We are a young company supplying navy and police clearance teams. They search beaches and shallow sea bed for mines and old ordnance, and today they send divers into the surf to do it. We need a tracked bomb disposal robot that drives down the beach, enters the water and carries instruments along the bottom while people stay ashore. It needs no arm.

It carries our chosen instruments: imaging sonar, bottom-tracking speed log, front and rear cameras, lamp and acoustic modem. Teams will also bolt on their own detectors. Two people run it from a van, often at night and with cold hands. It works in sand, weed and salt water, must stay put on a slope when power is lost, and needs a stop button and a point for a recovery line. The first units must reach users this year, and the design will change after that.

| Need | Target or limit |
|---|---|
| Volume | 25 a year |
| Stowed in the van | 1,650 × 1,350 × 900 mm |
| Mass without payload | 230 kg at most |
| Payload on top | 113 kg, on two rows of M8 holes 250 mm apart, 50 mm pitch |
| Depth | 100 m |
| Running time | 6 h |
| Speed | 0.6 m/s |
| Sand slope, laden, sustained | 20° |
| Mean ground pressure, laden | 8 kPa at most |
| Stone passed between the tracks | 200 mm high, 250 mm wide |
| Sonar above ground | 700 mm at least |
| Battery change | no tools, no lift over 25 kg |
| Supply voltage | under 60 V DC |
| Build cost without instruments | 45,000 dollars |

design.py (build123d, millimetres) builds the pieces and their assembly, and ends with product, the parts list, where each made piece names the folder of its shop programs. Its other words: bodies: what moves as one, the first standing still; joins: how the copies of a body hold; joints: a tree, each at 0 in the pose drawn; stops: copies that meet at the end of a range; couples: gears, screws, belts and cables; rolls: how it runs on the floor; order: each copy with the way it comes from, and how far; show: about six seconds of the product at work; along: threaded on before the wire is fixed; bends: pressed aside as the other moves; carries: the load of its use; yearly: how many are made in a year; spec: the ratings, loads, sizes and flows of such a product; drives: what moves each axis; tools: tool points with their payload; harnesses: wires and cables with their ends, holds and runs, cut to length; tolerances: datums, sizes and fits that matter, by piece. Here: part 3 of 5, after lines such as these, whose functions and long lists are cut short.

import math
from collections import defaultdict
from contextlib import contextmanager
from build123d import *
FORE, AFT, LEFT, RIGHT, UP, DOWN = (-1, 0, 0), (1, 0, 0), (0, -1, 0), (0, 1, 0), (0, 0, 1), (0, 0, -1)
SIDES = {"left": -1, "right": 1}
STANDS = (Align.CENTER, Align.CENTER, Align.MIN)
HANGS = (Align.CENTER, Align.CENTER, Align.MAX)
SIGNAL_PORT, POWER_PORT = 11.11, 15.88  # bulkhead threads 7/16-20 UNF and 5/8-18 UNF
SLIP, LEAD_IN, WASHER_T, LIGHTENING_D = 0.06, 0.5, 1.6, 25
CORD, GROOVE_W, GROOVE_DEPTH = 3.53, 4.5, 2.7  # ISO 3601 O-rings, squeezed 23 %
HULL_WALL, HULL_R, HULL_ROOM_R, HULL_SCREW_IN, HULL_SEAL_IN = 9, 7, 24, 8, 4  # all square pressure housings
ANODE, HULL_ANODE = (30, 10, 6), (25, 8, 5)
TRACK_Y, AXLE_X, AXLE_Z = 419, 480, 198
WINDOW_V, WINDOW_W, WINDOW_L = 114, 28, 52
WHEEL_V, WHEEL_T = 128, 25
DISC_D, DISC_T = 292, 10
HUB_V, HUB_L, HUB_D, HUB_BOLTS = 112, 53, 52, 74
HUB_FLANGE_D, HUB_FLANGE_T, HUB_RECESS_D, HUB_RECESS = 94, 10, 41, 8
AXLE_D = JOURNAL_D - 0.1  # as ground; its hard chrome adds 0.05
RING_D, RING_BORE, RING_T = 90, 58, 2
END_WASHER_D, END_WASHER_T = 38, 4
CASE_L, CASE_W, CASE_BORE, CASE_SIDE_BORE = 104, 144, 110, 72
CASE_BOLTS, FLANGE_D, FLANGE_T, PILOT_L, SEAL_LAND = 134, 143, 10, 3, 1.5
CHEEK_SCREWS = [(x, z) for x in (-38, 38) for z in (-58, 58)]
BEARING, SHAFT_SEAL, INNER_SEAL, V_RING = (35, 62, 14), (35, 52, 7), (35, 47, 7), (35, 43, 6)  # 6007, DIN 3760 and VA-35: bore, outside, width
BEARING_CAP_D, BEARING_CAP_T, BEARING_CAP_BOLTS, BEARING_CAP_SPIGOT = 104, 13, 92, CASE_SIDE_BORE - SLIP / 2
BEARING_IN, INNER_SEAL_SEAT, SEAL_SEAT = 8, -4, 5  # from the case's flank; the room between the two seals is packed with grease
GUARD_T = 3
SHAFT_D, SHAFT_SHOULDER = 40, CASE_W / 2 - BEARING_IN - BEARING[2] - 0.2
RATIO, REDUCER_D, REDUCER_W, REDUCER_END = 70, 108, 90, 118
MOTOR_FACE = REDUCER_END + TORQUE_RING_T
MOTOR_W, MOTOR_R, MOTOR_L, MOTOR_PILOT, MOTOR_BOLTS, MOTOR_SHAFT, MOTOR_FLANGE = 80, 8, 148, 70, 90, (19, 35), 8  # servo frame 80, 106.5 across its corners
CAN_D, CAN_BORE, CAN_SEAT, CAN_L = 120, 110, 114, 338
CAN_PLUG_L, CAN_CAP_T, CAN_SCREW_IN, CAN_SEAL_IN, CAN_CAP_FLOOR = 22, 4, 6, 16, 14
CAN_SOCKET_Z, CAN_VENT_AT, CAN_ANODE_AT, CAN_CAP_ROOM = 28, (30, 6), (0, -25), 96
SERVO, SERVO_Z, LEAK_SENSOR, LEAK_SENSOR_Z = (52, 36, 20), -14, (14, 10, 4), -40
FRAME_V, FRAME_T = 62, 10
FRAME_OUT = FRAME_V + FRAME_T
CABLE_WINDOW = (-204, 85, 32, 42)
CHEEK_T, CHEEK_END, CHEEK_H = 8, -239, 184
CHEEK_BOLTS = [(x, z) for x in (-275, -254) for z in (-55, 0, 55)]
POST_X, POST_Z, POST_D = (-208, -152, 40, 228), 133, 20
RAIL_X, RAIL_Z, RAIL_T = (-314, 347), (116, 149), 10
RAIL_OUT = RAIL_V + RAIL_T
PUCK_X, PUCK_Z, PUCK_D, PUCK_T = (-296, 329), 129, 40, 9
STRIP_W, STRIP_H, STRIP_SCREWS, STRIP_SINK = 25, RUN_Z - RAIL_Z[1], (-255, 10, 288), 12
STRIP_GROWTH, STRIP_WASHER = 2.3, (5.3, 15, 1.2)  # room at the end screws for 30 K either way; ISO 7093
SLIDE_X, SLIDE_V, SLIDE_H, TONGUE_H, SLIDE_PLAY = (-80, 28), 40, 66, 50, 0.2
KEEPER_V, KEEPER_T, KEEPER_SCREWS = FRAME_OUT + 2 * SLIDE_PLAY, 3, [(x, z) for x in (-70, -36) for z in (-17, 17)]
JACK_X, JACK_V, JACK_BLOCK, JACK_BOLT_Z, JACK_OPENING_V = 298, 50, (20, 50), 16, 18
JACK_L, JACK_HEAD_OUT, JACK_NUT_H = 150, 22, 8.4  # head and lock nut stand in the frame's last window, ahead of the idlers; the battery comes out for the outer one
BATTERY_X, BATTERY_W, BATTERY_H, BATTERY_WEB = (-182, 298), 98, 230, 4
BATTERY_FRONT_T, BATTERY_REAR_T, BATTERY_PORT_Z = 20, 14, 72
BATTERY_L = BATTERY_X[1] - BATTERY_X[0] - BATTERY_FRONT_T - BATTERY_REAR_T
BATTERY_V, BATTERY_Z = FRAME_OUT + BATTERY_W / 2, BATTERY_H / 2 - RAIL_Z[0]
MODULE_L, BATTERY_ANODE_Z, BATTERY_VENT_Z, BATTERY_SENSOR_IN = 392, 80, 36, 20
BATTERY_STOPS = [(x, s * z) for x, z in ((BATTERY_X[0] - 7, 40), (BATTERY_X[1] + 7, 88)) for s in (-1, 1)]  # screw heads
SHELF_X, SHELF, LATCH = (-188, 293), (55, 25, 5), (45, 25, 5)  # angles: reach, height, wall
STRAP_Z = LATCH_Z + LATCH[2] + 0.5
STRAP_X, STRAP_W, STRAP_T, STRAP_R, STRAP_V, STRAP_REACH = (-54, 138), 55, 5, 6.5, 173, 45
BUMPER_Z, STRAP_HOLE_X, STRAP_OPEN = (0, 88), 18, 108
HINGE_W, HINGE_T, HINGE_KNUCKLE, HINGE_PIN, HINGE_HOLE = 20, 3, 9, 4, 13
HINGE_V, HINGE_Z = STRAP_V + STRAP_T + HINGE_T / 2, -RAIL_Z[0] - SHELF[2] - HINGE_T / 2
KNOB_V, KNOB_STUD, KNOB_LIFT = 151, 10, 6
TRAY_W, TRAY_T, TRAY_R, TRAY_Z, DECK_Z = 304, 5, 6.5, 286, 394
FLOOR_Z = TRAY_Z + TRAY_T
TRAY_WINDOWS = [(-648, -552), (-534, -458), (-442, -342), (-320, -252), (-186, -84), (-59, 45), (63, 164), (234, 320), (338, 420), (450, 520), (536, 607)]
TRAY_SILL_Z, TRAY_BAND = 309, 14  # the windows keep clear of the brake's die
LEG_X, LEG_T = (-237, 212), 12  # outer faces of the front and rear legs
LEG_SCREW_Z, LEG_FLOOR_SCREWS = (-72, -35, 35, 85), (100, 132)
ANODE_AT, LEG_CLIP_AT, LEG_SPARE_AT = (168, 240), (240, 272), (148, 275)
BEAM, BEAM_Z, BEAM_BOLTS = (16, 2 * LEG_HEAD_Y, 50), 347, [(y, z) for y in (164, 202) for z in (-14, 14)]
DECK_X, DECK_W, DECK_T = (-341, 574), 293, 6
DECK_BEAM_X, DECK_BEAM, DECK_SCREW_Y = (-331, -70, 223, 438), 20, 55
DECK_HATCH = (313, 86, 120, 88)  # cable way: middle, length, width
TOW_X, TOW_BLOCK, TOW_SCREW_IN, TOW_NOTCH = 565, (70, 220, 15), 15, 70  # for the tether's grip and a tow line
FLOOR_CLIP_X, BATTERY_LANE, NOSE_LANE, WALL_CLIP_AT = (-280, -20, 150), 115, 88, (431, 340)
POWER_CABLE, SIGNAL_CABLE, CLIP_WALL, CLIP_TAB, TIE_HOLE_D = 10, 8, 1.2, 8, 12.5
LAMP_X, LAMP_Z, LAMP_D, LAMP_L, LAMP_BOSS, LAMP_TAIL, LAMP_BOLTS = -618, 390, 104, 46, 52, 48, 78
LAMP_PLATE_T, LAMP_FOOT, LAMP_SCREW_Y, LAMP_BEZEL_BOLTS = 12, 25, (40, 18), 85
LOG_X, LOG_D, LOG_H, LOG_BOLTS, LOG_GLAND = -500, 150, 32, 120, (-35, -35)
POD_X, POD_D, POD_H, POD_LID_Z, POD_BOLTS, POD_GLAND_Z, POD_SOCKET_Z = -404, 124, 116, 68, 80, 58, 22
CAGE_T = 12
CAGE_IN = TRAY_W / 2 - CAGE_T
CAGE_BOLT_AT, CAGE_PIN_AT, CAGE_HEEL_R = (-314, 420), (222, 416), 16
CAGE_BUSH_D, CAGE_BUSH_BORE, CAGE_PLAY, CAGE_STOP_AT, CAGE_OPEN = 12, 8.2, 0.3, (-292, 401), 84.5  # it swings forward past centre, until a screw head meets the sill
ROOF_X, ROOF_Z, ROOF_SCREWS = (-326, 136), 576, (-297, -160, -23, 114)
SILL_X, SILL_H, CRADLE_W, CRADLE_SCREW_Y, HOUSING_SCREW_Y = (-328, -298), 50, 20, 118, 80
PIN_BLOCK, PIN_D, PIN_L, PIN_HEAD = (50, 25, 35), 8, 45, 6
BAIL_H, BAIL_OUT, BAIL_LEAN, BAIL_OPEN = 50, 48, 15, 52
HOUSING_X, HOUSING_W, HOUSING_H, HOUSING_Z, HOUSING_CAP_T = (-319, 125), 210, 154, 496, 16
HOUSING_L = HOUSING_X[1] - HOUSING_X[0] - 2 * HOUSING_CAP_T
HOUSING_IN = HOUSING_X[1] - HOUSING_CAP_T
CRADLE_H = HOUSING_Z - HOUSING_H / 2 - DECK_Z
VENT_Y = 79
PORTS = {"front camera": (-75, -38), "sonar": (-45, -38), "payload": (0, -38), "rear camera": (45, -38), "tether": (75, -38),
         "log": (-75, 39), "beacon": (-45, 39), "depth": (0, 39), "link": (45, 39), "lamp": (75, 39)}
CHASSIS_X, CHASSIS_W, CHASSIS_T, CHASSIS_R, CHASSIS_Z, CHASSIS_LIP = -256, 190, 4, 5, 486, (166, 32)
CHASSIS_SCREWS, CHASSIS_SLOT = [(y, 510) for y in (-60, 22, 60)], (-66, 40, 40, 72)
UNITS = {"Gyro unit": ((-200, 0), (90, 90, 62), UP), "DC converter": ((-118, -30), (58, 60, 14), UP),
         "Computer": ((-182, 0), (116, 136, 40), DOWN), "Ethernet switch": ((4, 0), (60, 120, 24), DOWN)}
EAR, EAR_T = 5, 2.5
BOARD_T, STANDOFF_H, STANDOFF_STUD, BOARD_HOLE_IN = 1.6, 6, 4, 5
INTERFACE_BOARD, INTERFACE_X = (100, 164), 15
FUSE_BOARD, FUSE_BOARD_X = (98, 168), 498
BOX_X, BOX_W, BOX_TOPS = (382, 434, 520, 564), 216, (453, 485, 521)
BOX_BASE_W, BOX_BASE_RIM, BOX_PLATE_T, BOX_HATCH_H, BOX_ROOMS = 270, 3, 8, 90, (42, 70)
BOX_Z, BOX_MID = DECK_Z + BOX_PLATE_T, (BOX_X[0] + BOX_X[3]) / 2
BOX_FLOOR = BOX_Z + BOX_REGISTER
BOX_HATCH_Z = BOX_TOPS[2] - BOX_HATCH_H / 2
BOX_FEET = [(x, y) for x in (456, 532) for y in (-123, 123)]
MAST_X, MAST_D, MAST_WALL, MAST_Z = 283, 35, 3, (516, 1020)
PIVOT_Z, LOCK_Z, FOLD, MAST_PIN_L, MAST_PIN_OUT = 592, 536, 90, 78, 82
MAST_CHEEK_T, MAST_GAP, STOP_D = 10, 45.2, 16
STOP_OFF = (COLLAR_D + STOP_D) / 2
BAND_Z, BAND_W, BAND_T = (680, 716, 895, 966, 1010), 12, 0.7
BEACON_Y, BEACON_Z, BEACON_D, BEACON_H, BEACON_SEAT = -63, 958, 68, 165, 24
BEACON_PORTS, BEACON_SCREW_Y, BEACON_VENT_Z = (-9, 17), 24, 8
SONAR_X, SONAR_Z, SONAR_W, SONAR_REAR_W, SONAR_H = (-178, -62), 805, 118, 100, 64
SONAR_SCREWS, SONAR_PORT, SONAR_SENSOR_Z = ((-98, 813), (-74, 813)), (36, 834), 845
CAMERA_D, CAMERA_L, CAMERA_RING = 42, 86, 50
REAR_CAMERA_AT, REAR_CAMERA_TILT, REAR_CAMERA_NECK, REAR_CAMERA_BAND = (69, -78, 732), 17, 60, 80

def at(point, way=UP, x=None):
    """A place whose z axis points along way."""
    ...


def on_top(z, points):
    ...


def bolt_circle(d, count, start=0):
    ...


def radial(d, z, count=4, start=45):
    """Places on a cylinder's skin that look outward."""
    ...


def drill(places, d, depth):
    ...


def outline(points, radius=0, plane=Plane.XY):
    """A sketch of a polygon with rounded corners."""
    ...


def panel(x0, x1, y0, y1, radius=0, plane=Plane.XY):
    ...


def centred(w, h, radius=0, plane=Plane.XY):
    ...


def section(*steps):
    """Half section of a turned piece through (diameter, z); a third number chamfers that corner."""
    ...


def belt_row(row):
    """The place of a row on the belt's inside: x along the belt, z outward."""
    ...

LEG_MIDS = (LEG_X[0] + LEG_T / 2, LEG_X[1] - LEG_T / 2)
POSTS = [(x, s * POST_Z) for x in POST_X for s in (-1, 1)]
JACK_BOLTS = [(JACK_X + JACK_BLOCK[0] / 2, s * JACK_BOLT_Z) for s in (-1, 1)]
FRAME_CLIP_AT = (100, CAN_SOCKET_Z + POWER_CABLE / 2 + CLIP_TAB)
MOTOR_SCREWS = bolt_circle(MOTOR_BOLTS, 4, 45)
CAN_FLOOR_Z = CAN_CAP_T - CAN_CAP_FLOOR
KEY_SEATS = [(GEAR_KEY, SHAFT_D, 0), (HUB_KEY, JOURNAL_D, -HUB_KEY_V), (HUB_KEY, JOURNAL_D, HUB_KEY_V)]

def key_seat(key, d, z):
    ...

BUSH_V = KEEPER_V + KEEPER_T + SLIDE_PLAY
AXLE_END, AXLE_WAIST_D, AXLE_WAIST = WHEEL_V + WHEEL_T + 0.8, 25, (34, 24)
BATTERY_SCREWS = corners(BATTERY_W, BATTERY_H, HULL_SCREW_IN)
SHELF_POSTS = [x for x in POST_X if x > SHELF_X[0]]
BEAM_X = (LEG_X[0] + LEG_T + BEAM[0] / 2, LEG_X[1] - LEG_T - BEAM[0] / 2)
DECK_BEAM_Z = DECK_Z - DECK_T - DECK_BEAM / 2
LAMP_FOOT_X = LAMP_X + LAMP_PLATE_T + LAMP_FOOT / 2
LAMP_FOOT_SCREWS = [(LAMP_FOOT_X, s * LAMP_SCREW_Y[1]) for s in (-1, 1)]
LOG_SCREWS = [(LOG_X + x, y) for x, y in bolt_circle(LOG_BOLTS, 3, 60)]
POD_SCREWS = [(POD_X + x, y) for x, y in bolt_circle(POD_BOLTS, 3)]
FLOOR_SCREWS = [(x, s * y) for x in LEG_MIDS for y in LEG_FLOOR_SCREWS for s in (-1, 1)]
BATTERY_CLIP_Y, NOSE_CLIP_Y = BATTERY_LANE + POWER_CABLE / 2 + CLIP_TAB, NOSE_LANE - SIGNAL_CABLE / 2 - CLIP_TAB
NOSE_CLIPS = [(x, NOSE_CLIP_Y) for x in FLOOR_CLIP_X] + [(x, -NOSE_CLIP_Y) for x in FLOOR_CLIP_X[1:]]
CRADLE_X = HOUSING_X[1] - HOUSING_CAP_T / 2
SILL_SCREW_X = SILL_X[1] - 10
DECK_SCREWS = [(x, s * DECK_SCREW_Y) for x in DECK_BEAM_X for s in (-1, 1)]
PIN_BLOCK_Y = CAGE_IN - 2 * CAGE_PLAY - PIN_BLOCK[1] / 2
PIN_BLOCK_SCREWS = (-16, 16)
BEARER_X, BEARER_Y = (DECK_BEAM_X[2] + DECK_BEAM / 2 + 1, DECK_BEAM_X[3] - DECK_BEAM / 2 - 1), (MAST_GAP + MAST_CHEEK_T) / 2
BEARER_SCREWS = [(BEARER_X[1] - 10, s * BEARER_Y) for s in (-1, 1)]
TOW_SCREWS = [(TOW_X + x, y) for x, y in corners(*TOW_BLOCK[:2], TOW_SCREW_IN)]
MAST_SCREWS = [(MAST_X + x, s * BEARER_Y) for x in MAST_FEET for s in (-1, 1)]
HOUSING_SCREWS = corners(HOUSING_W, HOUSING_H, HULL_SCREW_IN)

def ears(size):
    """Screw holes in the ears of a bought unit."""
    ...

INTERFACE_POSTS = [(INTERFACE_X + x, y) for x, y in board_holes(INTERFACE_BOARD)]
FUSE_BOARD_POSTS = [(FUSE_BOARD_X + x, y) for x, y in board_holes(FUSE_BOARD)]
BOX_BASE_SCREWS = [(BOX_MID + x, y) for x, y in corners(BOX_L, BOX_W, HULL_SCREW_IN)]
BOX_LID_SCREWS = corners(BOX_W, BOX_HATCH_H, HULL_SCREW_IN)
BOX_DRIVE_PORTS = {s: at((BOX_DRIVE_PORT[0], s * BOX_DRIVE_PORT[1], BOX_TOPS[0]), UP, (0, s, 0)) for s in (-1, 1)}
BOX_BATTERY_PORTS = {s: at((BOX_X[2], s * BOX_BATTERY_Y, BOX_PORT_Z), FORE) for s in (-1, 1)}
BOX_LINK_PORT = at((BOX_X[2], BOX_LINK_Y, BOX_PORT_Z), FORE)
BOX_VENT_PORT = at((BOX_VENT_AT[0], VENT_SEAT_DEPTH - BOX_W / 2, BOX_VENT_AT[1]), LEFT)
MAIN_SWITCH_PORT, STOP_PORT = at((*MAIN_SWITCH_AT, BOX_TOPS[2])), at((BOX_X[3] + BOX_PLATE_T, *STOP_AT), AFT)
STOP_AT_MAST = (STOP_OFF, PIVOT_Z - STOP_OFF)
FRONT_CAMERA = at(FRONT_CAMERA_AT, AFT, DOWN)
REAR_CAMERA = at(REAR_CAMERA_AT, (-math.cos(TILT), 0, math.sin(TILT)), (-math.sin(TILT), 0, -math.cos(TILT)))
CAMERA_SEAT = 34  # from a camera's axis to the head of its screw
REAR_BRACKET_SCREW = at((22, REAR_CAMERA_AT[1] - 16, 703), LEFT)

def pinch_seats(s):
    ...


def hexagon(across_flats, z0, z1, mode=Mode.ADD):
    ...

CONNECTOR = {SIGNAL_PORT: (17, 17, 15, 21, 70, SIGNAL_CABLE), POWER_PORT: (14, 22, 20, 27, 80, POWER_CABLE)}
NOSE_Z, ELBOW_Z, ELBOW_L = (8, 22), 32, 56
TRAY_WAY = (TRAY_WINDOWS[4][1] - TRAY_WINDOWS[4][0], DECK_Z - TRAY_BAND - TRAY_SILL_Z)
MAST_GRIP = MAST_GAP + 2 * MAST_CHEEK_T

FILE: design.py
def make_log_head():
    with BuildPart() as head:
        revolve(section((0, -LOG_H), (LOG_D, -LOG_H, 3), (LOG_D, 0), (0, 0)))
        drill([at((x, y, -LOG_H), DOWN) for x, y in bolt_circle(78, 4, 45)], 50, 1.5)  # transducer faces
        drill(on_top(0, bolt_circle(LOG_BOLTS, 3, 60)), 6, 14)
        with Locations(LOG_GLAND):
            Cone(9, 6, 24, align=STANDS)
    return head.part


POD_BODY, POD_FLANGE_Z, POD_LID_SCREWS = POD_D - 14, 90, bolt_circle(POD_D - 11, 10)
POD_PORT, POD_GLAND = at((POD_BODY / 2 + 3, -26, POD_SOCKET_Z), AFT), at((-POD_BODY / 2, LOG_GLAND[1], POD_GLAND_Z), FORE)


def make_log_housing():
    with BuildPart() as pod:
        Cylinder(POD_BODY / 2, POD_LID_Z, align=STANDS)
        with Locations(POD_PORT):
            Cylinder(12, 30, align=HANGS)
        with Locations(POD_GLAND):
            Cylinder(7, 24, align=HANGS)
        drill([POD_PORT], SIGNAL_PORT, 20)
        drill([at((x, y, 0), DOWN) for x, y in bolt_circle(POD_BOLTS, 3)], 6, 14)
    return pod.part


def make_log_lid():
    with BuildPart() as lid:
        revolve(section((0, POD_LID_Z), (POD_BODY, POD_LID_Z), (POD_BODY, 78), (POD_D, 78, 1), (POD_D, POD_FLANGE_Z, 1.5), (POD_BODY - 6, POD_FLANGE_Z), (POD_BODY - 6, POD_H), (0, POD_H)))
        fillet(lid.edges().sort_by(Axis.Z)[-1], 11)
    return lid.part


BEACON_VENT = at((0, -BEACON_D / 2, BEACON_VENT_Z), LEFT)


def make_beacon():
    with BuildPart() as beacon:
        revolve(section((0, 0), (BEACON_D, 0, 1), (BEACON_D, BEACON_H), (0, BEACON_H)))
        fillet(beacon.edges().sort_by(Axis.Z)[-1], 7)
        drill([at((x, 0, 0), DOWN) for x in BEACON_PORTS], SIGNAL_PORT, 20)
        drill([at((0, s * BEACON_SCREW_Y, 0), DOWN) for s in (-1, 1)], 5, 11)
        drill([BEACON_VENT], 6, 3)
    return beacon.part


SONAR_BAND = (SONAR_X[0] + 34, SONAR_X[0] + 54)
SONAR_BAR = (SONAR_W - 6, 28, SONAR_Z + 16)  # the receiver: width, height, middle
SONAR_SOCKET = at((SONAR_X[1], *SONAR_PORT), AFT)


def sonar_face(x, inset):
    half, low, top = SONAR_W / 2 + 3 - inset, SONAR_Z + inset, SONAR_Z + SONAR_H - inset
    return outline([(-half, low), (half, low), (half - 16, top), (16 - half, top)], 15 - inset, Plane.YZ.offset(x))


def sonar_bar(inset):
    w, h, z = SONAR_BAR
    return centred(w - 2 * inset, h - 2 * inset, 10 - inset, Plane(at((SONAR_X[0], 0, z), AFT)))


def make_sonar():
    with BuildPart() as sonar:
        extrude(sonar_face(SONAR_X[0] + 16, 2), amount=SONAR_BAND[1] - SONAR_X[0] - 16)
        fillet(sonar.faces().sort_by(Axis.X)[0].edges(), 4)
        extrude(sonar_bar(1), amount=30)
        extrude(panel(-SONAR_REAR_W / 2, SONAR_REAR_W / 2, SONAR_Z, SONAR_Z + 48, 4, Plane.YZ.offset(SONAR_BAND[1])), amount=SONAR_X[1] - SONAR_BAND[1])
        drill([at((x, s * SONAR_REAR_W / 2, z), (0, s, 0)) for x, z in SONAR_SCREWS for s in (-1, 1)], 5, 11)
        drill([SONAR_SOCKET], SIGNAL_PORT, 20)
        drill([at((SONAR_X[0] + 16, 0, SONAR_SENSOR_Z), FORE)], 6, 3)  # port of its sound speed sensor
    return sonar.part


def make_sonar_bumper():
    with BuildPart() as bumper:
        extrude(sonar_face(SONAR_BAND[0], 0) - sonar_face(SONAR_BAND[0], 2), amount=SONAR_BAND[1] - SONAR_BAND[0], dir=AFT)
    return bumper.part


def make_sonar_bezel():
    with BuildPart() as bezel:
        extrude(sonar_bar(1) - sonar_bar(7), amount=2, dir=FORE)
    return bezel.part


def make_camera(neck=0):
    """Looks along -z from the origin."""
    tail = [(30, CAMERA_L), (30, CAMERA_L + neck, 3)] if neck else []
    seam = [(CAMERA_D, 20), (CAMERA_D - 2, 21), (CAMERA_D, 22)]
    with BuildPart() as camera:
        revolve(section((0, 5), (26, 5), (26, 2), (30, 0), (CAMERA_D, 0, 3), *seam, (CAMERA_D, CAMERA_L, 3), *tail, (0, CAMERA_L + neck)))
        drill([at((0, 0, CAMERA_L + neck))], SIGNAL_PORT, 20)
        drill([at((CAMERA_D / 2, 0, CAMERA_RING), AFT)], 5, 9)
    return camera.part


def make_camera_window():
    with BuildPart() as window:
        Cylinder(13, 3, align=STANDS)
    return window.part


def make_board_standoff():
    with BuildPart() as standoff:
        hexagon(5.5, 0, STANDOFF_H)
        Cylinder(1.5, STANDOFF_STUD, align=HANGS)
        drill([at((0, 0, STANDOFF_H))], 3, 5)
    return standoff.part


def make_bearing_inner_ring():
    bore, _, width = BEARING
    with BuildPart() as ring:
        revolve(section((bore, 0, 1), (44, 0), (44, 4), (41, width / 2), (44, width - 4), (44, width), (bore, width, 1)))
    return ring.part


def make_bearing_outer_ring():
    """With its balls and seals."""
    _, d, width = BEARING
    with BuildPart() as ring:
        revolve(section((44.1, 0.5), (54, 0.5), (54, 0), (d, 0, 1), (d, width, 1), (54, width), (54, width - 0.5), (44.1, width - 0.5),
                        (44.1, width - 4), (41.1, width / 2), (44.1, 4)))
    return ring.part


# ---------------------------------------------------------------- Where each copy stands, in the order of assembly

PLACES, BODIES, JOINS, STEPS, TAGS = defaultdict(list), defaultdict(list), [], [[]], {}
MOVES_WITH = ["frame"]


def way_of(place):
    return [round(c, 6) for c in Plane(place).z_dir]


def copy_of(name, place, body=None):
    PLACES[name].append(place)
    copy = f"{name}-{len(PLACES[name])}"
    BODIES[body or MOVES_WITH[-1]].append(copy)
    return copy


def place_of(copy):
    name, _, number = copy.rpartition("-")
    return PLACES[name][int(number) - 1]


def step(copies, way, travel):
    STEPS[-1].append({"put": copies, "from": list(way), "travel": travel} if STEPS[-1] else {"put": copies})
    return copies


def put(name, *places, way=None, travel=60, body=None, tag=None):
    """Fits a copy at each place. It comes along its own z axis, unless way says otherwise."""
    copies, by_way = [copy_of(name, place, body) for place in places], defaultdict(list)
    for copy, place in zip(copies, places):
        by_way[tuple(way or way_of(place))].append(copy)
    for direction, together in by_way.items():
        step(together, direction, travel)
    if tag:
        TAGS[tag] = copies[0]
    return copies[0]


def by_path(*moves):
    """What was fitted last comes by several straight moves, given from its place outward."""
    STEPS[-1][-1] = {"put": STEPS[-1][-1]["put"], "path": list(moves)}


def screw(kind, d, length, places, washer=False, locked=True):
    if washer:
        put(f"Washer M{d}", *places, travel=10)
        places = [place * Pos(0, 0, WASHER_T) for place in places]
    return put(f"{kind} screw M{d}x{length}" + " with thread lock" * locked, *places, travel=length + 2)


def on(face, z, points):
    return [face * place for place in on_top(z, points)]


@contextmanager
def group(name, way, travel):
    """What is fitted inside is built aside, and then brought to its place as one."""
    STEPS.append([])
    yield
    steps = STEPS.pop()
    STEPS[-1].append({"group": name, "steps": steps})
    step([f"@{name}"], way, travel)


@contextmanager
def moving(body):
    MOVES_WITH.append(body)
    yield
    MOVES_WITH.pop()


def seal_in(face):
    """An O-ring on the floor of a groove in that face."""
    return face * Pos(0, 0, CORD / 2 - GROOVE_DEPTH)


def seal_under(face):
    """An O-ring in the groove of a cap that lies on that face."""
    return face * at((0, 0, GROOVE_DEPTH - CORD / 2), DOWN)


def clip(d, place, tag):
    """It is sprung over its cable, which has been laid, and screwed down."""
    put("Power cable clip" if d == POWER_CABLE else "Signal cable clip", place, travel=20, tag=tag)
    screw("Button", 5, 8, [place * Pos(0, 0, 2 * CLIP_WALL)])


def plug(kind, *sockets, travel=15):
    """The moulded end of an outside cable goes onto its socket."""
    for socket in sockets:
        body = next(name for name, members in BODIES.items() if TAGS[socket] in members)
        put(kind, place_of(TAGS[socket]), travel=travel, body=body, tag=f"{socket} plug")


def clocked_socket(kind, place, wall, tag):
    """The socket of an angled plug stands in a plain hole, and is turned to its cable's way before the back nut is tightened."""
    put(kind, place, travel=20, tag=tag)
    put("Back nut", place * at((0, 0, -wall), DOWN), travel=8)


def hull_anode(place):
    put("Hull anode", place, travel=20)
    screw("Button", HULL_ANODE[2], 10, [place * Pos(0, 0, HULL_ANODE[1] / 2)])


def track_origin(side):
    return Pos(0, SIDES[side] * TRACK_Y, AXLE_Z)


def flank(side, s, v, x=0):
    """A face of a track unit, v from its middle, that looks to the left (s = -1) or the right."""
    return track_origin(side) * at((x, s * v, 0), (0, s, 0))


def flank_points(side, s, v, points):
    return [track_origin(side) * at((x, s * v, z), (0, s, 0)) for x, z in points]


def drive_axis(side):
    return track_origin(side) * at((-AXLE_X, 0, 0), AFT)


def build_drive(side):
    axis, axle, wheel, rotor = drive_axis(side), flank(side, 1, 0, -AXLE_X), f"{side} drive wheel", f"{side} rotor"
    front, rear, motor = axis * at((0, 0, -CASE_L / 2), DOWN), axis * Pos(0, 0, CASE_L / 2), axis * Pos(0, 0, MOTOR_FACE)
    flange_screws = bolt_circle(CASE_BOLTS, 6, 30)
    put("Gear case", track_origin(side) * Pos(-AXLE_X, 0))
    put("Case O-ring", seal_in(front), seal_in(rear))
    with group(f"{side} gear motor", AFT, 120):
        step([copy_of("Reducer housing", axis), copy_of("Reducer output", axle, wheel), copy_of("Reducer input", motor, rotor)], UP, 0)
        put("Torque ring", axis * Pos(0, 0, REDUCER_END))
        step([copy_of("Motor stator", motor), copy_of("Motor rotor", motor, rotor)], AFT, 60)
        screw("Cap", 6, 40, on(motor, MOTOR_FLANGE, MOTOR_SCREWS))
    with group(f"{side} shaft", RIGHT, 260), moving(wheel):
        shaft = put("Drive shaft", axle)
        put("Gear key", axle * key_seat(*KEY_SEATS[0]))
    for s in (-1, 1):
        face = flank(side, s, CASE_W / 2, -AXLE_X)
        seat, guard = flank(side, s, SHAFT_SHOULDER, -AXLE_X), face * Pos(0, 0, BEARING_CAP_T)
        rings = step([copy_of("Bearing inner ring", seat, wheel), copy_of("Bearing outer ring", seat)], way_of(face), 120)
        put("Bearing cap O-ring", seal_in(face), travel=100)
        cap = put("Bearing cap", face, travel=120)
        seals = [put(name, face * Pos(0, 0, z), travel=100) for name, z in (("Inner shaft seal", INNER_SEAL_SEAT), ("Shaft seal", SEAL_SEAT))]
        put("Seal guard", guard, travel=100)
        screw("Cap", 5, 25, on(guard, GUARD_T, bolt_circle(BEARING_CAP_BOLTS, 4, 45)))
        excluder = put("V-ring seal", guard * Pos(0, 0, GUARD_T), travel=100, body=wheel)
        JOINS.extend([[rings[0], shaft, "press"], [excluder, shaft, "press"], *[[seal, cap, "press"] for seal in seals]])
    put("Case cap", front)
    put("Motor can", rear, travel=260)
    screw("Cap", 5, 20, on(front, FLANGE_T, flange_screws) + on(rear, FLANGE_T, flange_screws))
    end = rear * Pos(0, 0, CAN_L)
    with group(f"{side} can cap", AFT, 70):
        cap = put("Can cap", end)
        put("Can O-ring", end * Pos(0, 0, -CAN_SEAL_IN), way=FORE)
        inside = end * at((0, SERVO_Z, CAN_FLOOR_Z), DOWN)
        put("Servo drive", inside, tag=f"{side} servo")
        screw("Cap", 3, 8, on(inside, EAR_T, [(s * (SERVO[0] / 2 + EAR), 0) for s in (-1, 1)]))
        JOINS.append([put("Leak sensor", end * at((0, LEAK_SENSOR_Z, CAN_FLOOR_Z), DOWN), tag=f"{side} leak sensor"), cap, "glue"])
        put("Drive socket", end * Pos(0, CAN_SOCKET_Z, CAN_CAP_T), tag=f"{side} can socket")
        put("Vacuum port", end * Pos(*CAN_VENT_AT, CAN_CAP_T))
        hull_anode(end * Pos(*CAN_ANODE_AT, CAN_CAP_T))
    screw("Button", 4, 10, [end * place for place in radial(CAN_D, -CAN_SCREW_IN)])


def build_battery(side):
    tube = track_origin(side) * at((BATTERY_X[0] + BATTERY_FRONT_T, SIDES[side] * BATTERY_V, BATTERY_Z), AFT)
    front, rear = tube * at((0, 0, 0), DOWN), tube * Pos(0, 0, BATTERY_L)
    put("Battery tube", tube, tag=f"{side} battery tube")
    put("Cell module", tube, way=FORE, travel=460, tag=f"{side} upper module")
    put("Cell module", tube * Rot(0, 0, 180), way=FORE, travel=460, tag=f"{side} lower module")
    bilge = tube * at((0, HULL_WALL - BATTERY_H / 2, BATTERY_SENSOR_IN), RIGHT)
    JOINS.append([put("Leak sensor", bilge, way=FORE, tag=f"{side} battery leak sensor"), TAGS[f"{side} battery tube"], "glue"])
    with group(f"{side} battery rear cap", AFT, 60):
        put("Battery rear cap", rear)
        put("Battery O-ring", seal_under(rear))
        hull_anode(rear * Pos(0, BATTERY_ANODE_Z, BATTERY_REAR_T))
    screw("Cap", 5, 25, on(rear, BATTERY_REAR_T, BATTERY_SCREWS))
    with group(f"{side} battery cap", FORE, 60):
        put("Battery front cap", front)
        put("Battery O-ring", seal_under(front))
        clocked_socket("Power socket", front * Location((0, BATTERY_PORT_Z, BATTERY_FRONT_T), (0, 0, -90)), HULL_WALL, f"{side} battery socket")
        put("Relief valve", front * Pos(0, -BATTERY_PORT_Z, BATTERY_FRONT_T))
        put("Vacuum port", front * Pos(0, -BATTERY_VENT_Z, BATTERY_FRONT_T))
    screw("Cap", 5, 30, on(front, BATTERY_FRONT_T, BATTERY_SCREWS))

def build_track_frame(side):
    origin, out = track_origin(side), SIDES[side]
    put("Frame plate", flank(side, -1, FRAME_V), tag=f"{side} frame plate")
    put("Frame grommet", *flank_points(side, -1, FRAME_V + FRAME_T / 2, [CABLE_WINDOW[:2]]), travel=15)
    put("Frame spacer", *flank_points(side, 1, -FRAME_V, POSTS))
    put("Frame plate", flank(side, -1, -FRAME_OUT), way=RIGHT)
    put("Frame grommet", *flank_points(side, 1, FRAME_V + FRAME_T / 2, [CABLE_WINDOW[:2]]), travel=15)
    for s in (-1, 1):
        put("Rail standoff", *flank_points(side, s, FRAME_OUT, POSTS))
        for up in (-1, 1):
            rail = origin * at((0, s * WINDOW_V, 0), (0, -up, 0))
            put("Slide rail", rail * Pos(0, 0, -RAIL_T / 2), way=(0, s, 0))
            under_shelf = SHELF_POSTS if (s, up) == (out, -1) else []
            screw("Button", 8, 75, flank_points(side, s, RAIL_OUT, [(x, up * POST_Z) for x in POST_X if x not in under_shelf]))
            if under_shelf:
                put(f"{side.title()} battery shelf", origin, way=(0, s, 0))
                screw("Button", 8, 80, flank_points(side, s, RAIL_OUT + SHELF[2], [(x, -POST_Z) for x in under_shelf]))
            put("Wear strip", rail * Pos(0, 0, -STRIP_W / 2), way=(0, 0, up))
            seats = [rail * at((x, RAIL_Z[1] + STRIP_H - STRIP_SINK, 0), RIGHT) for x in STRIP_SCREWS]
            put("Large washer M5", *seats, travel=12)
            screw("Button", 5, 16, [seat * Pos(0, 0, STRIP_WASHER[2]) for seat in seats])  # only snug, 0.5 N m, so that the strip can grow
        pucks = [(x, up * PUCK_Z) for x in PUCK_X for up in (-1, 1)]
        put("Rail puck", *flank_points(side, s, RAIL_OUT, pucks))
        screw("Button", 8, 20, flank_points(side, s, RAIL_OUT + PUCK_T, pucks), washer=True)
    screw("Cap", 8, 10, flank_points(side, out, FRAME_OUT, BATTERY_STOPS))
    for x, end in zip(LEG_MIDS, (-1, 1)):
        put("Bridge leg", at((x - out * LEG_T / 2, 0, 0), (out, 0, 0), (0, out, 0)), way=(0, -out, 0), travel=100)
        screw("Cap", 6, 25, flank_points(side, out, -FRAME_V, [(x, z) for z in LEG_SCREW_Z]))
        anode = at((x + end * LEG_T / 2, out * ANODE_AT[0], ANODE_AT[1]), (end, 0, 0))
        put("Anode", anode, travel=20)
        screw("Cap", ANODE[2], 16, [anode * Pos(0, 0, ANODE[1] / 2)])
        screw("Button", 8, 12, [at((x + end * LEG_T / 2, out * LEG_SPARE_AT[0], LEG_SPARE_AT[1]), (end, 0, 0))], washer=True)


def wheel_name(side, s):
    return f"{side} {'outer' if s == SIDES[side] else 'inner'}"


def build_tensioner(side):
    with moving(f"{side} idler axle"):
        for s in (-1, 1):
            put("Tension slide", flank(side, s, SLIDE_V, AXLE_X), tag=f"{wheel_name(side, s)} slide")
            by_path([0, -s * 15, 0], [150, 0, 0])
            put("Slide keeper", flank(side, s, KEEPER_V, AXLE_X))
            screw("Button", 6, 16, on(flank(side, s, KEEPER_V, AXLE_X), KEEPER_T, KEEPER_SCREWS))
        put("Axle spacer", flank(side, 1, -SLIDE_V, AXLE_X), way=AFT, travel=100)
        put("Idler axle", flank(side, 1, 0, AXLE_X), travel=300)
        screw("Set", 8, 12, [flank(side, s, JACK_V, AXLE_X) * at((AXLE_D / 2 + 12, 0, 0), AFT) for s in (-1, 1)])
    with group(f"{side} jacks", UP, 200):
        put("Jack block", flank(side, 1, 0), tag=f"{side} jack block")
        for s in (-1, 1):
            name, jack = f"{wheel_name(side, s)} jack", track_origin(side) * at((JACK_X, s * JACK_V, 0), FORE)
            with moving(f"{name} screw"):
                with group(name, FORE, JACK_L):
                    put("Jack screw", jack * Pos(0, 0, JACK_HEAD_OUT), tag=name)
                    put("Jack nut", jack, way=AFT, travel=JACK_L, body=f"{name} lock", tag=f"{name} lock")  # tightened on the block, it locks the setting
                for k in (1, 2):  # jammed on each other, they take the belt's pull
                    put("Jack nut", jack * Pos(0, 0, -JACK_BLOCK[0] - JACK_NUT_H * k), way=AFT, travel=JACK_L)
    by_path([-30, 0, 0], [0, 0, 200])
    screw("Button", 8, 25, [seat for s in (-1, 1) for seat in flank_points(side, s, FRAME_OUT, JACK_BOLTS)])


def build_wheels(side, s):
    name, way = wheel_name(side, s), (0, s, 0)
    with moving(f"{side} drive wheel"):
        axle = flank(side, s, 0, -AXLE_X)
        put("Hub key", axle * key_seat(*KEY_SEATS[2]), travel=20)
        with group(f"{name} sprocket", way, 90):
            discs = [put("Sprocket", axle * Pos(0, 0, WHEEL_V), tag=f"{name} sprocket"), put("Front disc", axle * Pos(0, 0, WHEEL_V + WHEEL_T))]
            sleeves = step([copy_of("Sprocket sleeve", place) for place in on(axle, WHEEL_V, bolt_circle(HUB_BOLTS, 6, 30))], way, 40)
            JOINS.extend([dog, disc, "press"] for dog in sleeves for disc in discs)
            put("Drive hub", axle * Pos(0, 0, HUB_V), way=(0, -s, 0))
            screw("Button", 8, 45, on(axle, WHEEL_V + WHEEL_T + DISC_T, bolt_circle(HUB_BOLTS, 6, 30)), washer=True)
        washer = axle * Pos(0, 0, HUB_V + HUB_L - HUB_RECESS)
        put("End washer", washer, travel=20)
        screw("Button", 10, 20, [washer * Pos(0, 0, END_WASHER_T)])
    axle = flank(side, s, 0, AXLE_X)
    with moving(f"{name} idler wheel"), group(f"{name} idler", way, 90):
        put("Idler bush", axle * Pos(0, 0, BUSH_V))
        put("Idler disc", axle * Pos(0, 0, WHEEL_V), tag=f"{name} idler")
        put("Hub ring", axle * Pos(0, 0, WHEEL_V + WHEEL_T))
        screw("Button", 6, 40, on(axle, WHEEL_V + WHEEL_T + RING_T, bolt_circle(HUB_BOLTS, 6)))
    with moving(f"{side} idler axle"):
        put("End washer", axle * Pos(0, 0, AXLE_END), travel=20)
        screw("Button", 10, 20, [axle * Pos(0, 0, AXLE_END + END_WASHER_T)])


def strap_names(side):
    return [f"{side} {end} strap" for end in ("front", "rear")]


def strap_in(side):
    out, holes = SIDES[side], [(HINGE_HOLE, s * STRAP_HOLE_X) for s in (-1, 1)]
    for name, x in zip(strap_names(side), STRAP_X):
        strap = track_origin(side) * Location((x, 0, 0), (0, 0, 90 - 90 * out))
        fixed, free = strap * at((0, HINGE_V, HINGE_Z), DOWN, LEFT), strap * at((0, HINGE_V, HINGE_Z), RIGHT, UP)
        put("Strap latch", strap, way=(0, out, 0), tag=f"{name} latch")
        screw("Button", 5, 16, flank_points(side, out, RAIL_OUT + LATCH[2], [(x + across, POST_Z) for _, across in holes]))
        with group(name, (0, out, 0), 80), moving(name):
            put("Strap", strap)
            put("Strap bumper", *flank_points(side, out, STRAP_V + STRAP_T, [(x, z) for z in BUMPER_Z[::-1]]), travel=12, tag=f"{name} bumper")
            step([copy_of("Hinge fixed leaf", fixed, "frame"), copy_of("Hinge moving leaf", free)], (0, out, 0), 40)
            screw("Button", 5, 8, on(free, HINGE_T / 2, holes))
        screw("Button", 5, 8, on(fixed, HINGE_T / 2, holes))
        put("Strap knob", strap * Pos(0, KNOB_V, STRAP_Z + STRAP_T), travel=KNOB_STUD + 2, body=f"{name} knob", tag=f"{name} knob")


def build_track(side):
    out = SIDES[side]
    build_track_frame(side)
    build_tensioner(side)
    with group(f"{side} drive", FORE, 260):
        build_drive(side)
    for s in (-1, 1):
        put("Drive cheek", flank(side, s, FRAME_OUT), travel=110)
        screw("Cap", 8, 20, flank_points(side, s, FRAME_OUT + CHEEK_T, CHEEK_BOLTS), washer=True)
        screw("Cap", 8, 20, flank_points(side, s, FRAME_OUT + CHEEK_T, [(x - AXLE_X, z) for x, z in CHEEK_SCREWS]))
        build_wheels(side, s)
    with group(f"{side} battery", (0, out, 0), 140):
        build_battery(side)
    strap_in(side)


def clip_cables(side):
    s = SIDES[side]
    for k, x in enumerate(FLOOR_CLIP_X):
        if (x, s * NOSE_CLIP_Y) in NOSE_CLIPS:
            clip(SIGNAL_CABLE, at((x, s * NOSE_CLIP_Y, FLOOR_Z), UP, (0, -s, 0)), f"{side} nose clip {k}")
    clip(POWER_CABLE, at((LEG_X[0] + LEG_T, s * LEG_CLIP_AT[0], LEG_CLIP_AT[1]), AFT, DOWN), f"{side} leg clip")
    for k, x in enumerate(FLOOR_CLIP_X[1:]):
        clip(POWER_CABLE, at((x, s * BATTERY_CLIP_Y, FLOOR_Z), UP, (0, s, 0)), f"{side} floor clip {k}")
    clip(POWER_CABLE, track_origin(side) * at((FRAME_CLIP_AT[0], -s * FRAME_V, FRAME_CLIP_AT[1]), (0, s, 0), UP), f"{side} frame clip")
    clip(POWER_CABLE, at((LEG_X[1], s * LEG_CLIP_AT[0], LEG_CLIP_AT[1]), AFT, UP), f"{side} rear leg clip")
    clip(POWER_CABLE, at((WALL_CLIP_AT[0], s * TRAY_W / 2, WALL_CLIP_AT[1]), (0, s, 0)), f"{side} wall clip")


def build_hull():
    put("Tray", Location())
    build_nose()
    put("Tow block", Pos(TOW_X, 0, FLOOR_Z), travel=120)
    screw("Cap", 6, 16, [at((x, y, TRAY_Z), DOWN) for x, y in TOW_SCREWS])
    put("Bridge beam", *[Pos(x, 0, BEAM_Z) for x in BEAM_X], way=LEFT, travel=400)
    put("Deck beam", *[Pos(x, 0, DECK_BEAM_Z) for x in DECK_BEAM_X])
    screw("Button", 6, 16, [at((x, s * TRAY_W / 2, DECK_BEAM_Z), (0, s, 0)) for x in DECK_BEAM_X for s in (-1, 1)])
    for side, s in SIDES.items():
        put("Tray grommet", at((sum(TRAY_WINDOWS[4]) / 2, s * (TRAY_W - TRAY_T) / 2, TRAY_SILL_Z + TRAY_WAY[1] / 2), (0, s, 0)), travel=10)
        with group(f"{side} track", (0, s, 0), 200):
            build_track(side)
    screw("Cap", 8, 30, [at((x, s * y, BEAM_Z + z), way) for x, way in zip(LEG_X, (FORE, AFT)) for y, z in BEAM_BOLTS for s in (-1, 1)], washer=True)
    screw("Cap", 6, 16, on_top(FLOOR_Z, FLOOR_SCREWS))
    plug("Signal plug", "lamp socket", "log socket", travel=25)  # the hull's cables are laid and clipped while tray and track frames are open from above
    plug("Drive plug", *[f"{side} can socket" for side in SIDES])
    for side in SIDES:
        clip_cables(side)
    for side, splice in (("left", 0.5), ("right", 18.5)):
        origin = track_origin(side)
        STEPS[-1].append({"put": [copy_of("Track belt", origin), copy_of("Track clips", origin)], "in_place": "wound"})  # the open belt is wrapped round the wheels; it is drawn as a closed loop
        put("Track lacing", origin * belt_row(splice))  # its halves come riveted to the belt's ends, and only the hinge pin goes in here


def build_nose():
    put("Doppler log head", Pos(LOG_X, 0, TRAY_Z), way=DOWN)
    screw("Cap", 6, 16, on_top(FLOOR_Z, LOG_SCREWS))
    with group("log housing", UP, 140):
        pod = Pos(POD_X, 0, FLOOR_Z)
        heads = [copy_of("Doppler log lid screw", place) for place in on(pod, POD_FLANGE_Z, POD_LID_SCREWS)]
        step([copy_of("Doppler log housing", pod), copy_of("Doppler log lid", pod), *heads], UP, 0)
        put("Signal socket", pod * POD_PORT, tag="log socket")
    screw("Cap", 6, 16, [at((x, y, TRAY_Z), DOWN) for x, y in POD_SCREWS])
    with group("lamp", UP, 140):
        plate, lamp = at((LAMP_X, 0, LAMP_Z), AFT), at((LAMP_X, 0, LAMP_Z), FORE)
        put("Lamp plate", plate)
        put("Lamp foot", Pos(LAMP_FOOT_X, 0, FLOOR_Z + LAMP_FOOT / 2), way=AFT)
        screw("Cap", 8, 30, [at((LAMP_X, s * LAMP_SCREW_Y[0], FLOOR_Z + LAMP_FOOT / 2), FORE) for s in (-1, 1)], washer=True)
        heads = [copy_of("Lamp bezel screw", place) for place in on(lamp, LAMP_L - 3, bolt_circle(LAMP_BEZEL_BOLTS, 4, 30))]
        heads.append(copy_of("Lamp centre screw", lamp * Pos(0, 0, LAMP_L - 13)))
        step([copy_of("Lamp", lamp), copy_of("Lamp LEDs", lamp * Pos(0, 0, LAMP_L - 14)), copy_of("Lamp window", lamp * Pos(0, 0, LAMP_L - 8)), *heads], FORE, 70)
        screw("Cap", 5, 20, on(plate, LAMP_PLATE_T, bolt_circle(LAMP_BOLTS, 4, 45)))
        put("Signal socket", plate * Pos(0, 0, LAMP_TAIL), tag="lamp socket")
    screw("Cap", 6, 16, [at((x, y, TRAY_Z), DOWN) for x, y in LAMP_FOOT_SCREWS])


def build_power_box():
    put("Power box base", Pos(0, 0, DECK_Z))
    put("Board standoff", *on_top(BOX_FLOOR, FUSE_BOARD_POSTS))
    put("Fuse board", Pos(FUSE_BOARD_X, 0, BOX_FLOOR + STANDOFF_H))
    screw("Cap", 3, 6, on_top(BOX_FLOOR + STANDOFF_H + BOARD_T, FUSE_BOARD_POSTS))
    put("Base O-ring", seal_in(Pos(BOX_MID, 0, BOX_Z)))
    with group("power box shell", UP, 90):
        put("Power box", Location())
        for side, s in SIDES.items():
            clocked_socket("Drive socket", BOX_DRIVE_PORTS[s], HULL_WALL, f"box {side} drive socket")
            put("Power socket", BOX_BATTERY_PORTS[s], travel=20, tag=f"box {side} battery socket")
        put("Link socket", BOX_LINK_PORT, travel=20, tag="link socket")
        put("Main switch", MAIN_SWITCH_PORT)
        put("Vacuum port", BOX_VENT_PORT)
    screw("Countersunk", 5, 16, [at((x, y, DECK_Z), DOWN) for x, y in BOX_BASE_SCREWS])
    hatch = at((BOX_X[3], 0, BOX_HATCH_Z), AFT)
    with group("power box lid", AFT, 60):
        put("Power box lid", hatch)
        put("Lid O-ring", seal_under(hatch))
        put("Stop switch", STOP_PORT)
    screw("Cap", 5, 16, on(hatch, BOX_PLATE_T, BOX_LID_SCREWS))


def build_electronics():
    front, rear = at((HOUSING_X[0] + HOUSING_CAP_T, 0, HOUSING_Z), FORE, LEFT), at((HOUSING_IN, 0, HOUSING_Z), AFT)
    top = CHASSIS_Z + CHASSIS_T
    put("Housing tube", rear * Pos(0, 0, -HOUSING_L))
    with group("chassis", AFT, 400):
        put("Housing rear cap", rear)
        put("Housing O-ring", seal_under(rear))
        for name, (y, z) in PORTS.items():
            put({"depth": "Depth sensor", "link": "Link socket"}.get(name, "Signal socket"), rear * Pos(y, z, HOUSING_CAP_T), tag=f"{name} port")
        hull_anode(rear * Pos(0, 0, HOUSING_CAP_T))
        put("Chassis", Location(), way=FORE)
        screw("Button", 4, 10, [at((HOUSING_IN - CHASSIS_T, y, z), FORE) for y, z in CHASSIS_SCREWS])
        for name, ((x, y), size, way) in UNITS.items():
            seat = at((x, y, top if way == UP else CHASSIS_Z), way)
            put(name, seat)
            screw("Cap", 3, 6, on(seat, EAR_T, ears(size)))
        put("Board standoff", *on_top(top, INTERFACE_POSTS))
        put("Interface board", Pos(INTERFACE_X, 0, top + STANDOFF_H))
        TAGS["last board screw"] = screw("Cap", 3, 6, on_top(top + STANDOFF_H + BOARD_T, INTERFACE_POSTS))
    with group("housing front cap", FORE, 60):
        put("Housing front cap", front)
        put("Housing O-ring", seal_under(front))
    screw("Countersunk", 5, 25, on(front, HOUSING_CAP_T, HOUSING_SCREWS) + on(rear, HOUSING_CAP_T, HOUSING_SCREWS))
    put("Relief valve", front * Pos(VENT_Y, 0, HOUSING_CAP_T))
    put("Vacuum port", front * Pos(-VENT_Y, 0, HOUSING_CAP_T))
    put("Cage sill", Pos(0, 0, DECK_Z), way=DOWN)
    put("Housing cradle", Pos(CRADLE_X, 0, DECK_Z), way=DOWN)
    screw("Countersunk", 6, 35, [at((x, s * HOUSING_SCREW_Y, DECK_Z), DOWN) for x in (HOUSING_X[0] + HOUSING_CAP_T / 2, CRADLE_X) for s in (-1, 1)])


MAST = Pos(MAST_X, 0, 0)


def fit_camera(name, place, neck):
    camera = MAST * place
    step([copy_of(name, camera), copy_of(f"{name} window", camera * Pos(0, 0, 2))], [-c for c in way_of(camera)], 150)
    screw("Cap", 5, 20, [camera * at((CAMERA_SEAT, 0, CAMERA_RING), AFT)])
    put("Signal socket", camera * Pos(0, 0, CAMERA_L + neck), tag=f"{name.lower()} socket")


@contextmanager
def on_mast(bracket, bands=()):
    """An instrument is fitted to its bracket, which then slides down the mast; bands: each hose clamp's height, and the way it comes from."""
    with group(bracket.lower(), UP, 380):
        saddle = put(bracket, MAST)
        for z, way in bands:
            clamp = put("Hose clamp", MAST * Pos(0, 0, z), way=way, travel=70)
            JOINS.extend([[clamp, saddle, "clamp"], [clamp, "Mast tube-1", "clamp"]])
        yield


def build_mast():
    put("Mast sleeve", MAST * Pos(0, 0, MAST_Z[0]))
    JOINS.append([put("Mast tube", MAST * Pos(0, 0, MAST_Z[0]), travel=170), "Mast sleeve-1", "glue"])
    with on_mast("Rear camera bracket", zip(BAND_Z[:2], (DOWN, UP))):
        fit_camera("Rear camera", REAR_CAMERA, REAR_CAMERA_NECK)
        put("Bracket tapping screw", MAST * REAR_BRACKET_SCREW, travel=15)
    with on_mast("Sonar bracket"):
        step([copy_of(name, MAST) for name in ("Sonar", "Sonar bumper", "Sonar bezel")], UP, 90)
        screw("Button", 5, 16, [MAST * at((x, s * (SONAR_REAR_W / 2 + 7.2), z), (0, s, 0)) for x, z in SONAR_SCREWS for s in (-1, 1)])
        put("Signal socket", MAST * SONAR_SOCKET, travel=20, tag="sonar socket")
    screw("Button", 8, 40, [MAST * seat for seat in pinch_seats(-1)], washer=True, locked=False)  # 2 N m, for the nylon ears
    put("Washer M8", *[MAST * seat for seat in pinch_seats(1)], travel=12)
    put("Lock nut", *[MAST * seat * Pos(0, 0, WASHER_T) for seat in pinch_seats(1)], travel=12)
    JOINS.append(["Sonar bracket-1", "Mast tube-1", "clamp"])
    with on_mast("Front camera bracket", [(BAND_Z[2], UP)]):
        fit_camera("Front camera", FRONT_CAMERA, 0)
    with on_mast("Beacon bracket", zip(BAND_Z[3:], (UP, UP))):
        base = MAST * at((0, BEACON_Y, BEACON_Z), DOWN)
        with group("beacon", UP, 100):
            beacon = MAST * Pos(0, BEACON_Y, BEACON_Z)
            step([copy_of("Beacon", beacon), copy_of("Beacon vent screw", beacon * BEACON_VENT * Pos(0, 0, -3))], UP, 0)
            put("Signal socket", base * Pos(BEACON_PORTS[0], 0), tag="beacon socket")
            put("Signal socket", base * Pos(BEACON_PORTS[1], 0))
        screw("Cap", 5, 20, on(base, 12, [(0, -BEACON_SCREW_Y), (0, BEACON_SCREW_Y)]))
        put("Dummy plug", base * Pos(BEACON_PORTS[1], 0))
    JOINS.append([put("Tube plug", MAST * Pos(0, 0, MAST_Z[1])), "Mast tube-1", "press"])


def build_deck():
    feet = [at((x, y, DECK_BEAM_Z - DECK_BEAM / 2), DOWN) for x, y in MAST_SCREWS]
    with group("deck", UP, 60):
        put("Deck plate", Pos(0, 0, DECK_Z - DECK_T))
        put("Deck grommet", *[Pos(DECK_HATCH[0], s * DECK_HATCH[1], DECK_Z - DECK_T / 2) for s in (-1, 1)], travel=10)
        put("Mast cheek", *[MAST * at((0, y, 0), LEFT) for y in (-MAST_GAP / 2, MAST_GRIP / 2)], way=UP)
        put("Mast bearer", *[Pos(0, s * BEARER_Y, DECK_BEAM_Z) for s in (-1, 1)], way=DOWN)
        screw("Cap", 6, 40, feet[2:])
        screw("Countersunk", 6, 20, on_top(DECK_Z, BEARER_SCREWS))
        put("Mast stop", MAST * at((STOP_OFF, MAST_GAP / 2, STOP_AT_MAST[1]), LEFT), way=AFT)
        screw("Button", 6, 20, [MAST * at((STOP_OFF, s * MAST_GRIP / 2, STOP_AT_MAST[1]), (0, s, 0)) for s in (-1, 1)])
    screw("Countersunk", 6, 20, on_top(DECK_Z, DECK_SCREWS))
    screw("Cap", 6, 40, feet[:2])
    with group("power box", UP, 250):
        build_power_box()
    screw("Cap", 6, 16, on_top(BOX_Z, BOX_FEET), washer=True)
    with group("electronics", UP, 250):
        build_electronics()
    screw("Cap", 6, 60, on_top(DECK_Z + SILL_H, [(SILL_SCREW_X, s * CRADLE_SCREW_Y) for s in (-1, 1)]), washer=True)
    screw("Cap", 6, 35, on_top(DECK_Z + CRADLE_H, [(CRADLE_X, s * CRADLE_SCREW_Y) for s in (-1, 1)]), washer=True)
    put("Pin block", *[Pos(CAGE_PIN_AT[0], s * PIN_BLOCK_Y, DECK_Z) for s in (-1, 1)])
    screw("Button", 6, 45, on_top(DECK_Z + PIN_BLOCK[2], [(CAGE_PIN_AT[0] + x, s * PIN_BLOCK_Y) for x in PIN_BLOCK_SCREWS for s in (-1, 1)]), washer=True)
    with group("mast", UP, 140), moving("mast"):
        build_mast()
    screw("Button", 8, 80, [MAST * at((0, -MAST_GRIP / 2, PIVOT_Z), LEFT)], washer=True, locked=False)
    put("Washer M8", MAST * at((0, MAST_GRIP / 2, PIVOT_Z), RIGHT), travel=20)
    put("Lock nut", MAST * at((0, MAST_GRIP / 2 + WASHER_T, PIVOT_Z), RIGHT), travel=20)
    put("Mast pin", MAST * at((0, MAST_GRIP / 2, LOCK_Z), RIGHT), travel=MAST_PIN_OUT, body="mast pin")


def plug_in():
    plug("Angled drive plug", *[f"box {side} drive socket" for side in SIDES])
    plug("Link plug", "link socket")
    plug("Signal plug", "rear camera socket", "beacon socket", travel=40)
    plug("Angled signal plug", "sonar socket", "front camera socket")
    for name, (_, z) in PORTS.items():  # the lower row first; each plug comes over the housing and down behind it
        if name != "depth":
            plug({"payload": "Dummy plug", "tether": "Dummy plug", "link": "Link plug"}.get(name, "Signal plug"), f"{name} port")
            by_path([15, 0, 0], [0, 0, 120 - z], [-200, 0, 0])
    plug("Power plug", *[f"box {side} battery socket" for side in SIDES])
    plug("Angled power plug", *[f"{side} battery socket" for side in SIDES])  # last, with the main switch off


def build_cage():
    with group("cage", UP, 220), moving("cage"):
        put("Cage roof", Pos(0, 0, ROOF_Z))
        put("Cage side", at((0, -CAGE_IN, 0), LEFT))
        put("Cage side", at((0, TRAY_W / 2, 0), LEFT), way=RIGHT)
        screw("Button", 6, 25, [at((x, s * TRAY_W / 2, ROOF_Z + CAGE_T / 2), (0, s, 0)) for x in ROOF_SCREWS for s in (-1, 1)], washer=True)
        TAGS["cage stop"] = screw("Cap", 6, 12, [at((CAGE_STOP_AT[0], s * CAGE_IN, CAGE_STOP_AT[1]), (0, -s, 0)) for s in (-1, 1)])
    by_path([0, 0, 52], [-120, 0, 0], [0, 0, 200])
    pivots = [at((CAGE_BOLT_AT[0], s * (CAGE_IN - CAGE_PLAY), CAGE_BOLT_AT[1]), (0, s, 0)) for s in (-1, 1)]
    put("Cage bush", *pivots, travel=20)
    screw("Button", 8, 25, [pivot * Pos(0, 0, CAGE_T + 2 * CAGE_PLAY) for pivot in pivots], washer=True)
    for side, s in SIDES.items():
        pin = at((CAGE_PIN_AT[0], s * TRAY_W / 2, CAGE_PIN_AT[1]), (0, s, 0), UP) * Rot(0, 0, s * BAIL_LEAN)
        put("Lock pin", pin, body=f"{side} cage pin")
        STEPS[-1].append({"put": [copy_of("Lock pin bail", pin, f"{side} bail")], "in_place": "opened"})


build_hull()
build_deck()
plug_in()
build_cage()


# ---------------------------------------------------------------- Wiring
# Rails: 50.4 V (42 to 58.8), 25 A from each battery, never joined; AUX, 5 A from the fuller one through an ideal diode and the main switch;
# 24 V, 6.2 A from the DC converter; 24 V, 0.3 A for the stop circuit on the fuse board; 3.3 V, 1 A on the interface board. All share one minus.
# With the main switch off under 1 mA flows, so the battery plugs are mated without load; the batteries' sockets take the charger.
# Each motor, its encoder, thermistor and brake, and the can's leak sensor: the servo drive in that can. The drive cable brings it CAN, the torque-off line,
# and its own side's battery through a 20 A fuse and a relay, which closes after the precharge. The phases carry 20 A rated and 35 A for seconds; the supply is limited to 18 A.
# The servos' logic hangs on AUX through a 1 A fuse, ahead of the relays, and the encoders are absolute: the motors have torque before the brakes open, and the cans are watched at a stop.
# Each battery's leak sensor: the BMS of its lower module. Both modules report charge, heat, trips and leaks over CAN, and the computer halves a drive's current if one drops out.
# Stop switch: one contact feeds the relay coils, the other both torque-off lines, so either one stops the drives and closes the brakes.
# The link cable carries AUX, CAN, the enable and precharge lines, the stop's state, and the voltage behind the relays, which tells of a welded contact.
# Lamp: a transistor of the interface board. Log and beacon: its RS-232 ports. Depth sensor: its I2C port.
# Sonar, cameras, tether and payload: the Ethernet switch, which also feeds them. Gyro unit: a serial port of the computer.
# Plugs have 4 large and 2 small contacts on the batteries, 2 and 4 on the drives, 8 small ones on the link, and 6 on all that takes 24 V, so none fits where it would do harm.

HARNESSES = []
ETHERNET_AMPS = {"front camera": 0.2, "sonar": 1.1, "payload": 1, "rear camera": 0.2, "tether": 0.3}
BLUE, GREEN = "blue", "green"


def point_of(place):
    return [round(c, 2) for c in place.position]


def end(copy, by, place, **more):
    return {"on": copy, "by": by, "at": point_of(place), "out": way_of(place), "row": [round(c, 6) for c in Plane(place).x_dir], **more}


def port_of(socket):
    return POWER_PORT if TAGS[socket].startswith(("Power", "Drive")) else SIGNAL_PORT


def tail(socket):
    """Where an outside cable leaves its moulded plug."""
    drawn = TAGS[f"{socket} plug"]
    leaves = at((ELBOW_L, 0, ELBOW_Z), AFT) if drawn.startswith("Angled") else Pos(0, 0, CONNECTOR[port_of(socket)][4])
    return end(TAGS[socket], "mould", place_of(drawn) * leaves, drawn=drawn)


def leads(socket):
    """Where a bulkhead socket's own wires leave its stud."""
    return end(TAGS[socket], "lead", place_of(TAGS[socket]) * at((0, 0, -CONNECTOR[port_of(socket)][0]), DOWN))


def header(board, ref):
    return {"board": f"{board} board-1", "ref": ref}


def unit_plug(name, by, way, y):
    """A socket in the fore or aft face of a unit on the chassis."""
    (x, _), size, side = UNITS[name]
    z = CHASSIS_Z + CHASSIS_T + size[2] * 0.55 if side == UP else CHASSIS_Z - size[2] * 0.55
    return end(f"{name}-1", by, at((x + way[0] * size[0] / 2, y, z), way))


def in_clip(tag, d):
    middle = place_of(TAGS[tag]) * at((-d / 2 - CLIP_TAB, 0, d / 2 + CLIP_WALL), RIGHT)
    return {"by": TAGS[tag], "at": point_of(middle), "along": way_of(middle), "after": TAGS[tag]}


def harness(name, after, ends, runs, wires=(), holds=None, cables=()):
    if ends["a"].get("by") == "lead" and not ends["a"]["on"].startswith(("Motor", "Leak")):  # a bulkhead fitting's wires pass its port before they get their housings
        ends = {key: one if key == "a" else {**one, "fitted_in_place": True, "keyed": f"label {name}"} for key, one in ends.items()}
    HARNESSES.append({"name": name[0].upper() + name[1:], "after": after, "ends": ends, "holds": holds or {}, "runs": runs, "wires": list(wires), "cables": list(cables)})


def wires(first, second, size, cores, from_pin=1):
    """Pin for pin; cores: net, colour and amps."""
    return [[net, f"{first}.{from_pin + k}", f"{second}.{k + 1}", f"{size} {colour}", amps] for k, (net, colour, amps) in enumerate(cores)]


def cable(kind, d, cores, first="a", second="b"):
    return {"kind": kind, "d": d, "from": first, "to": second, "cores": [[net, str(k), str(k), colour, amps] for k, (net, colour, amps) in enumerate(cores, 1)]}


def supply(net, amps):
    return [(net, "red", amps), ("GND", "black", amps)]


def signals(*nets):
    return [(net, colour, 0.02) for net, colour in zip(nets, ("white", "green", "yellow", "orange", "blue", "violet"))]


def network(name):
    return supply("V_NET", ETHERNET_AMPS[name]) + signals(*[f"{name.upper().replace(' ', '_')}_{pair}" for pair in ("TX+", "TX-", "RX+", "RX-")])


def pigtail(name, after, first, second, way, size, cores):
    harness(name, after, {"a": first, "b": second}, [{"via": ["a", *way, "b"], "cover": "twisted"}], wires("a", "b", size, cores))


def outside(name, first, second, way, kind, cores, holds=None, later=()):
    """A cable with moulded plugs. One whose ends are plugged later is laid in the open hull."""
    ends = {key: {**tail(socket), **({"after": TAGS[f"{socket} plug"]} if key in later else {})} for key, socket in (("a", first), ("b", second))}
    after = TAGS["right can socket plug" if later else f"{second} plug"]
    harness(f"{name} cable", after, ends, [["a", *way, "b"]], holds=holds, cables=[cable(kind, CONNECTOR[port_of(first)][5], cores)])


MODULE_AMPS, DRIVE_AMPS, PHASE_AMPS, AUX_AMPS = 11, 18, 20, 3.6
CAN_PAIR, DRIVE_SIGNALS = signals("CANH", "CANL"), signals("CANH", "CANL", "STO") + [("V_LOGIC", "orange", 0.06)]
LINK_CORES = supply("AUX", AUX_AMPS) + signals("CANH", "CANL", "ENABLE", "STOP", "PRECHARGE", "CONTACT")
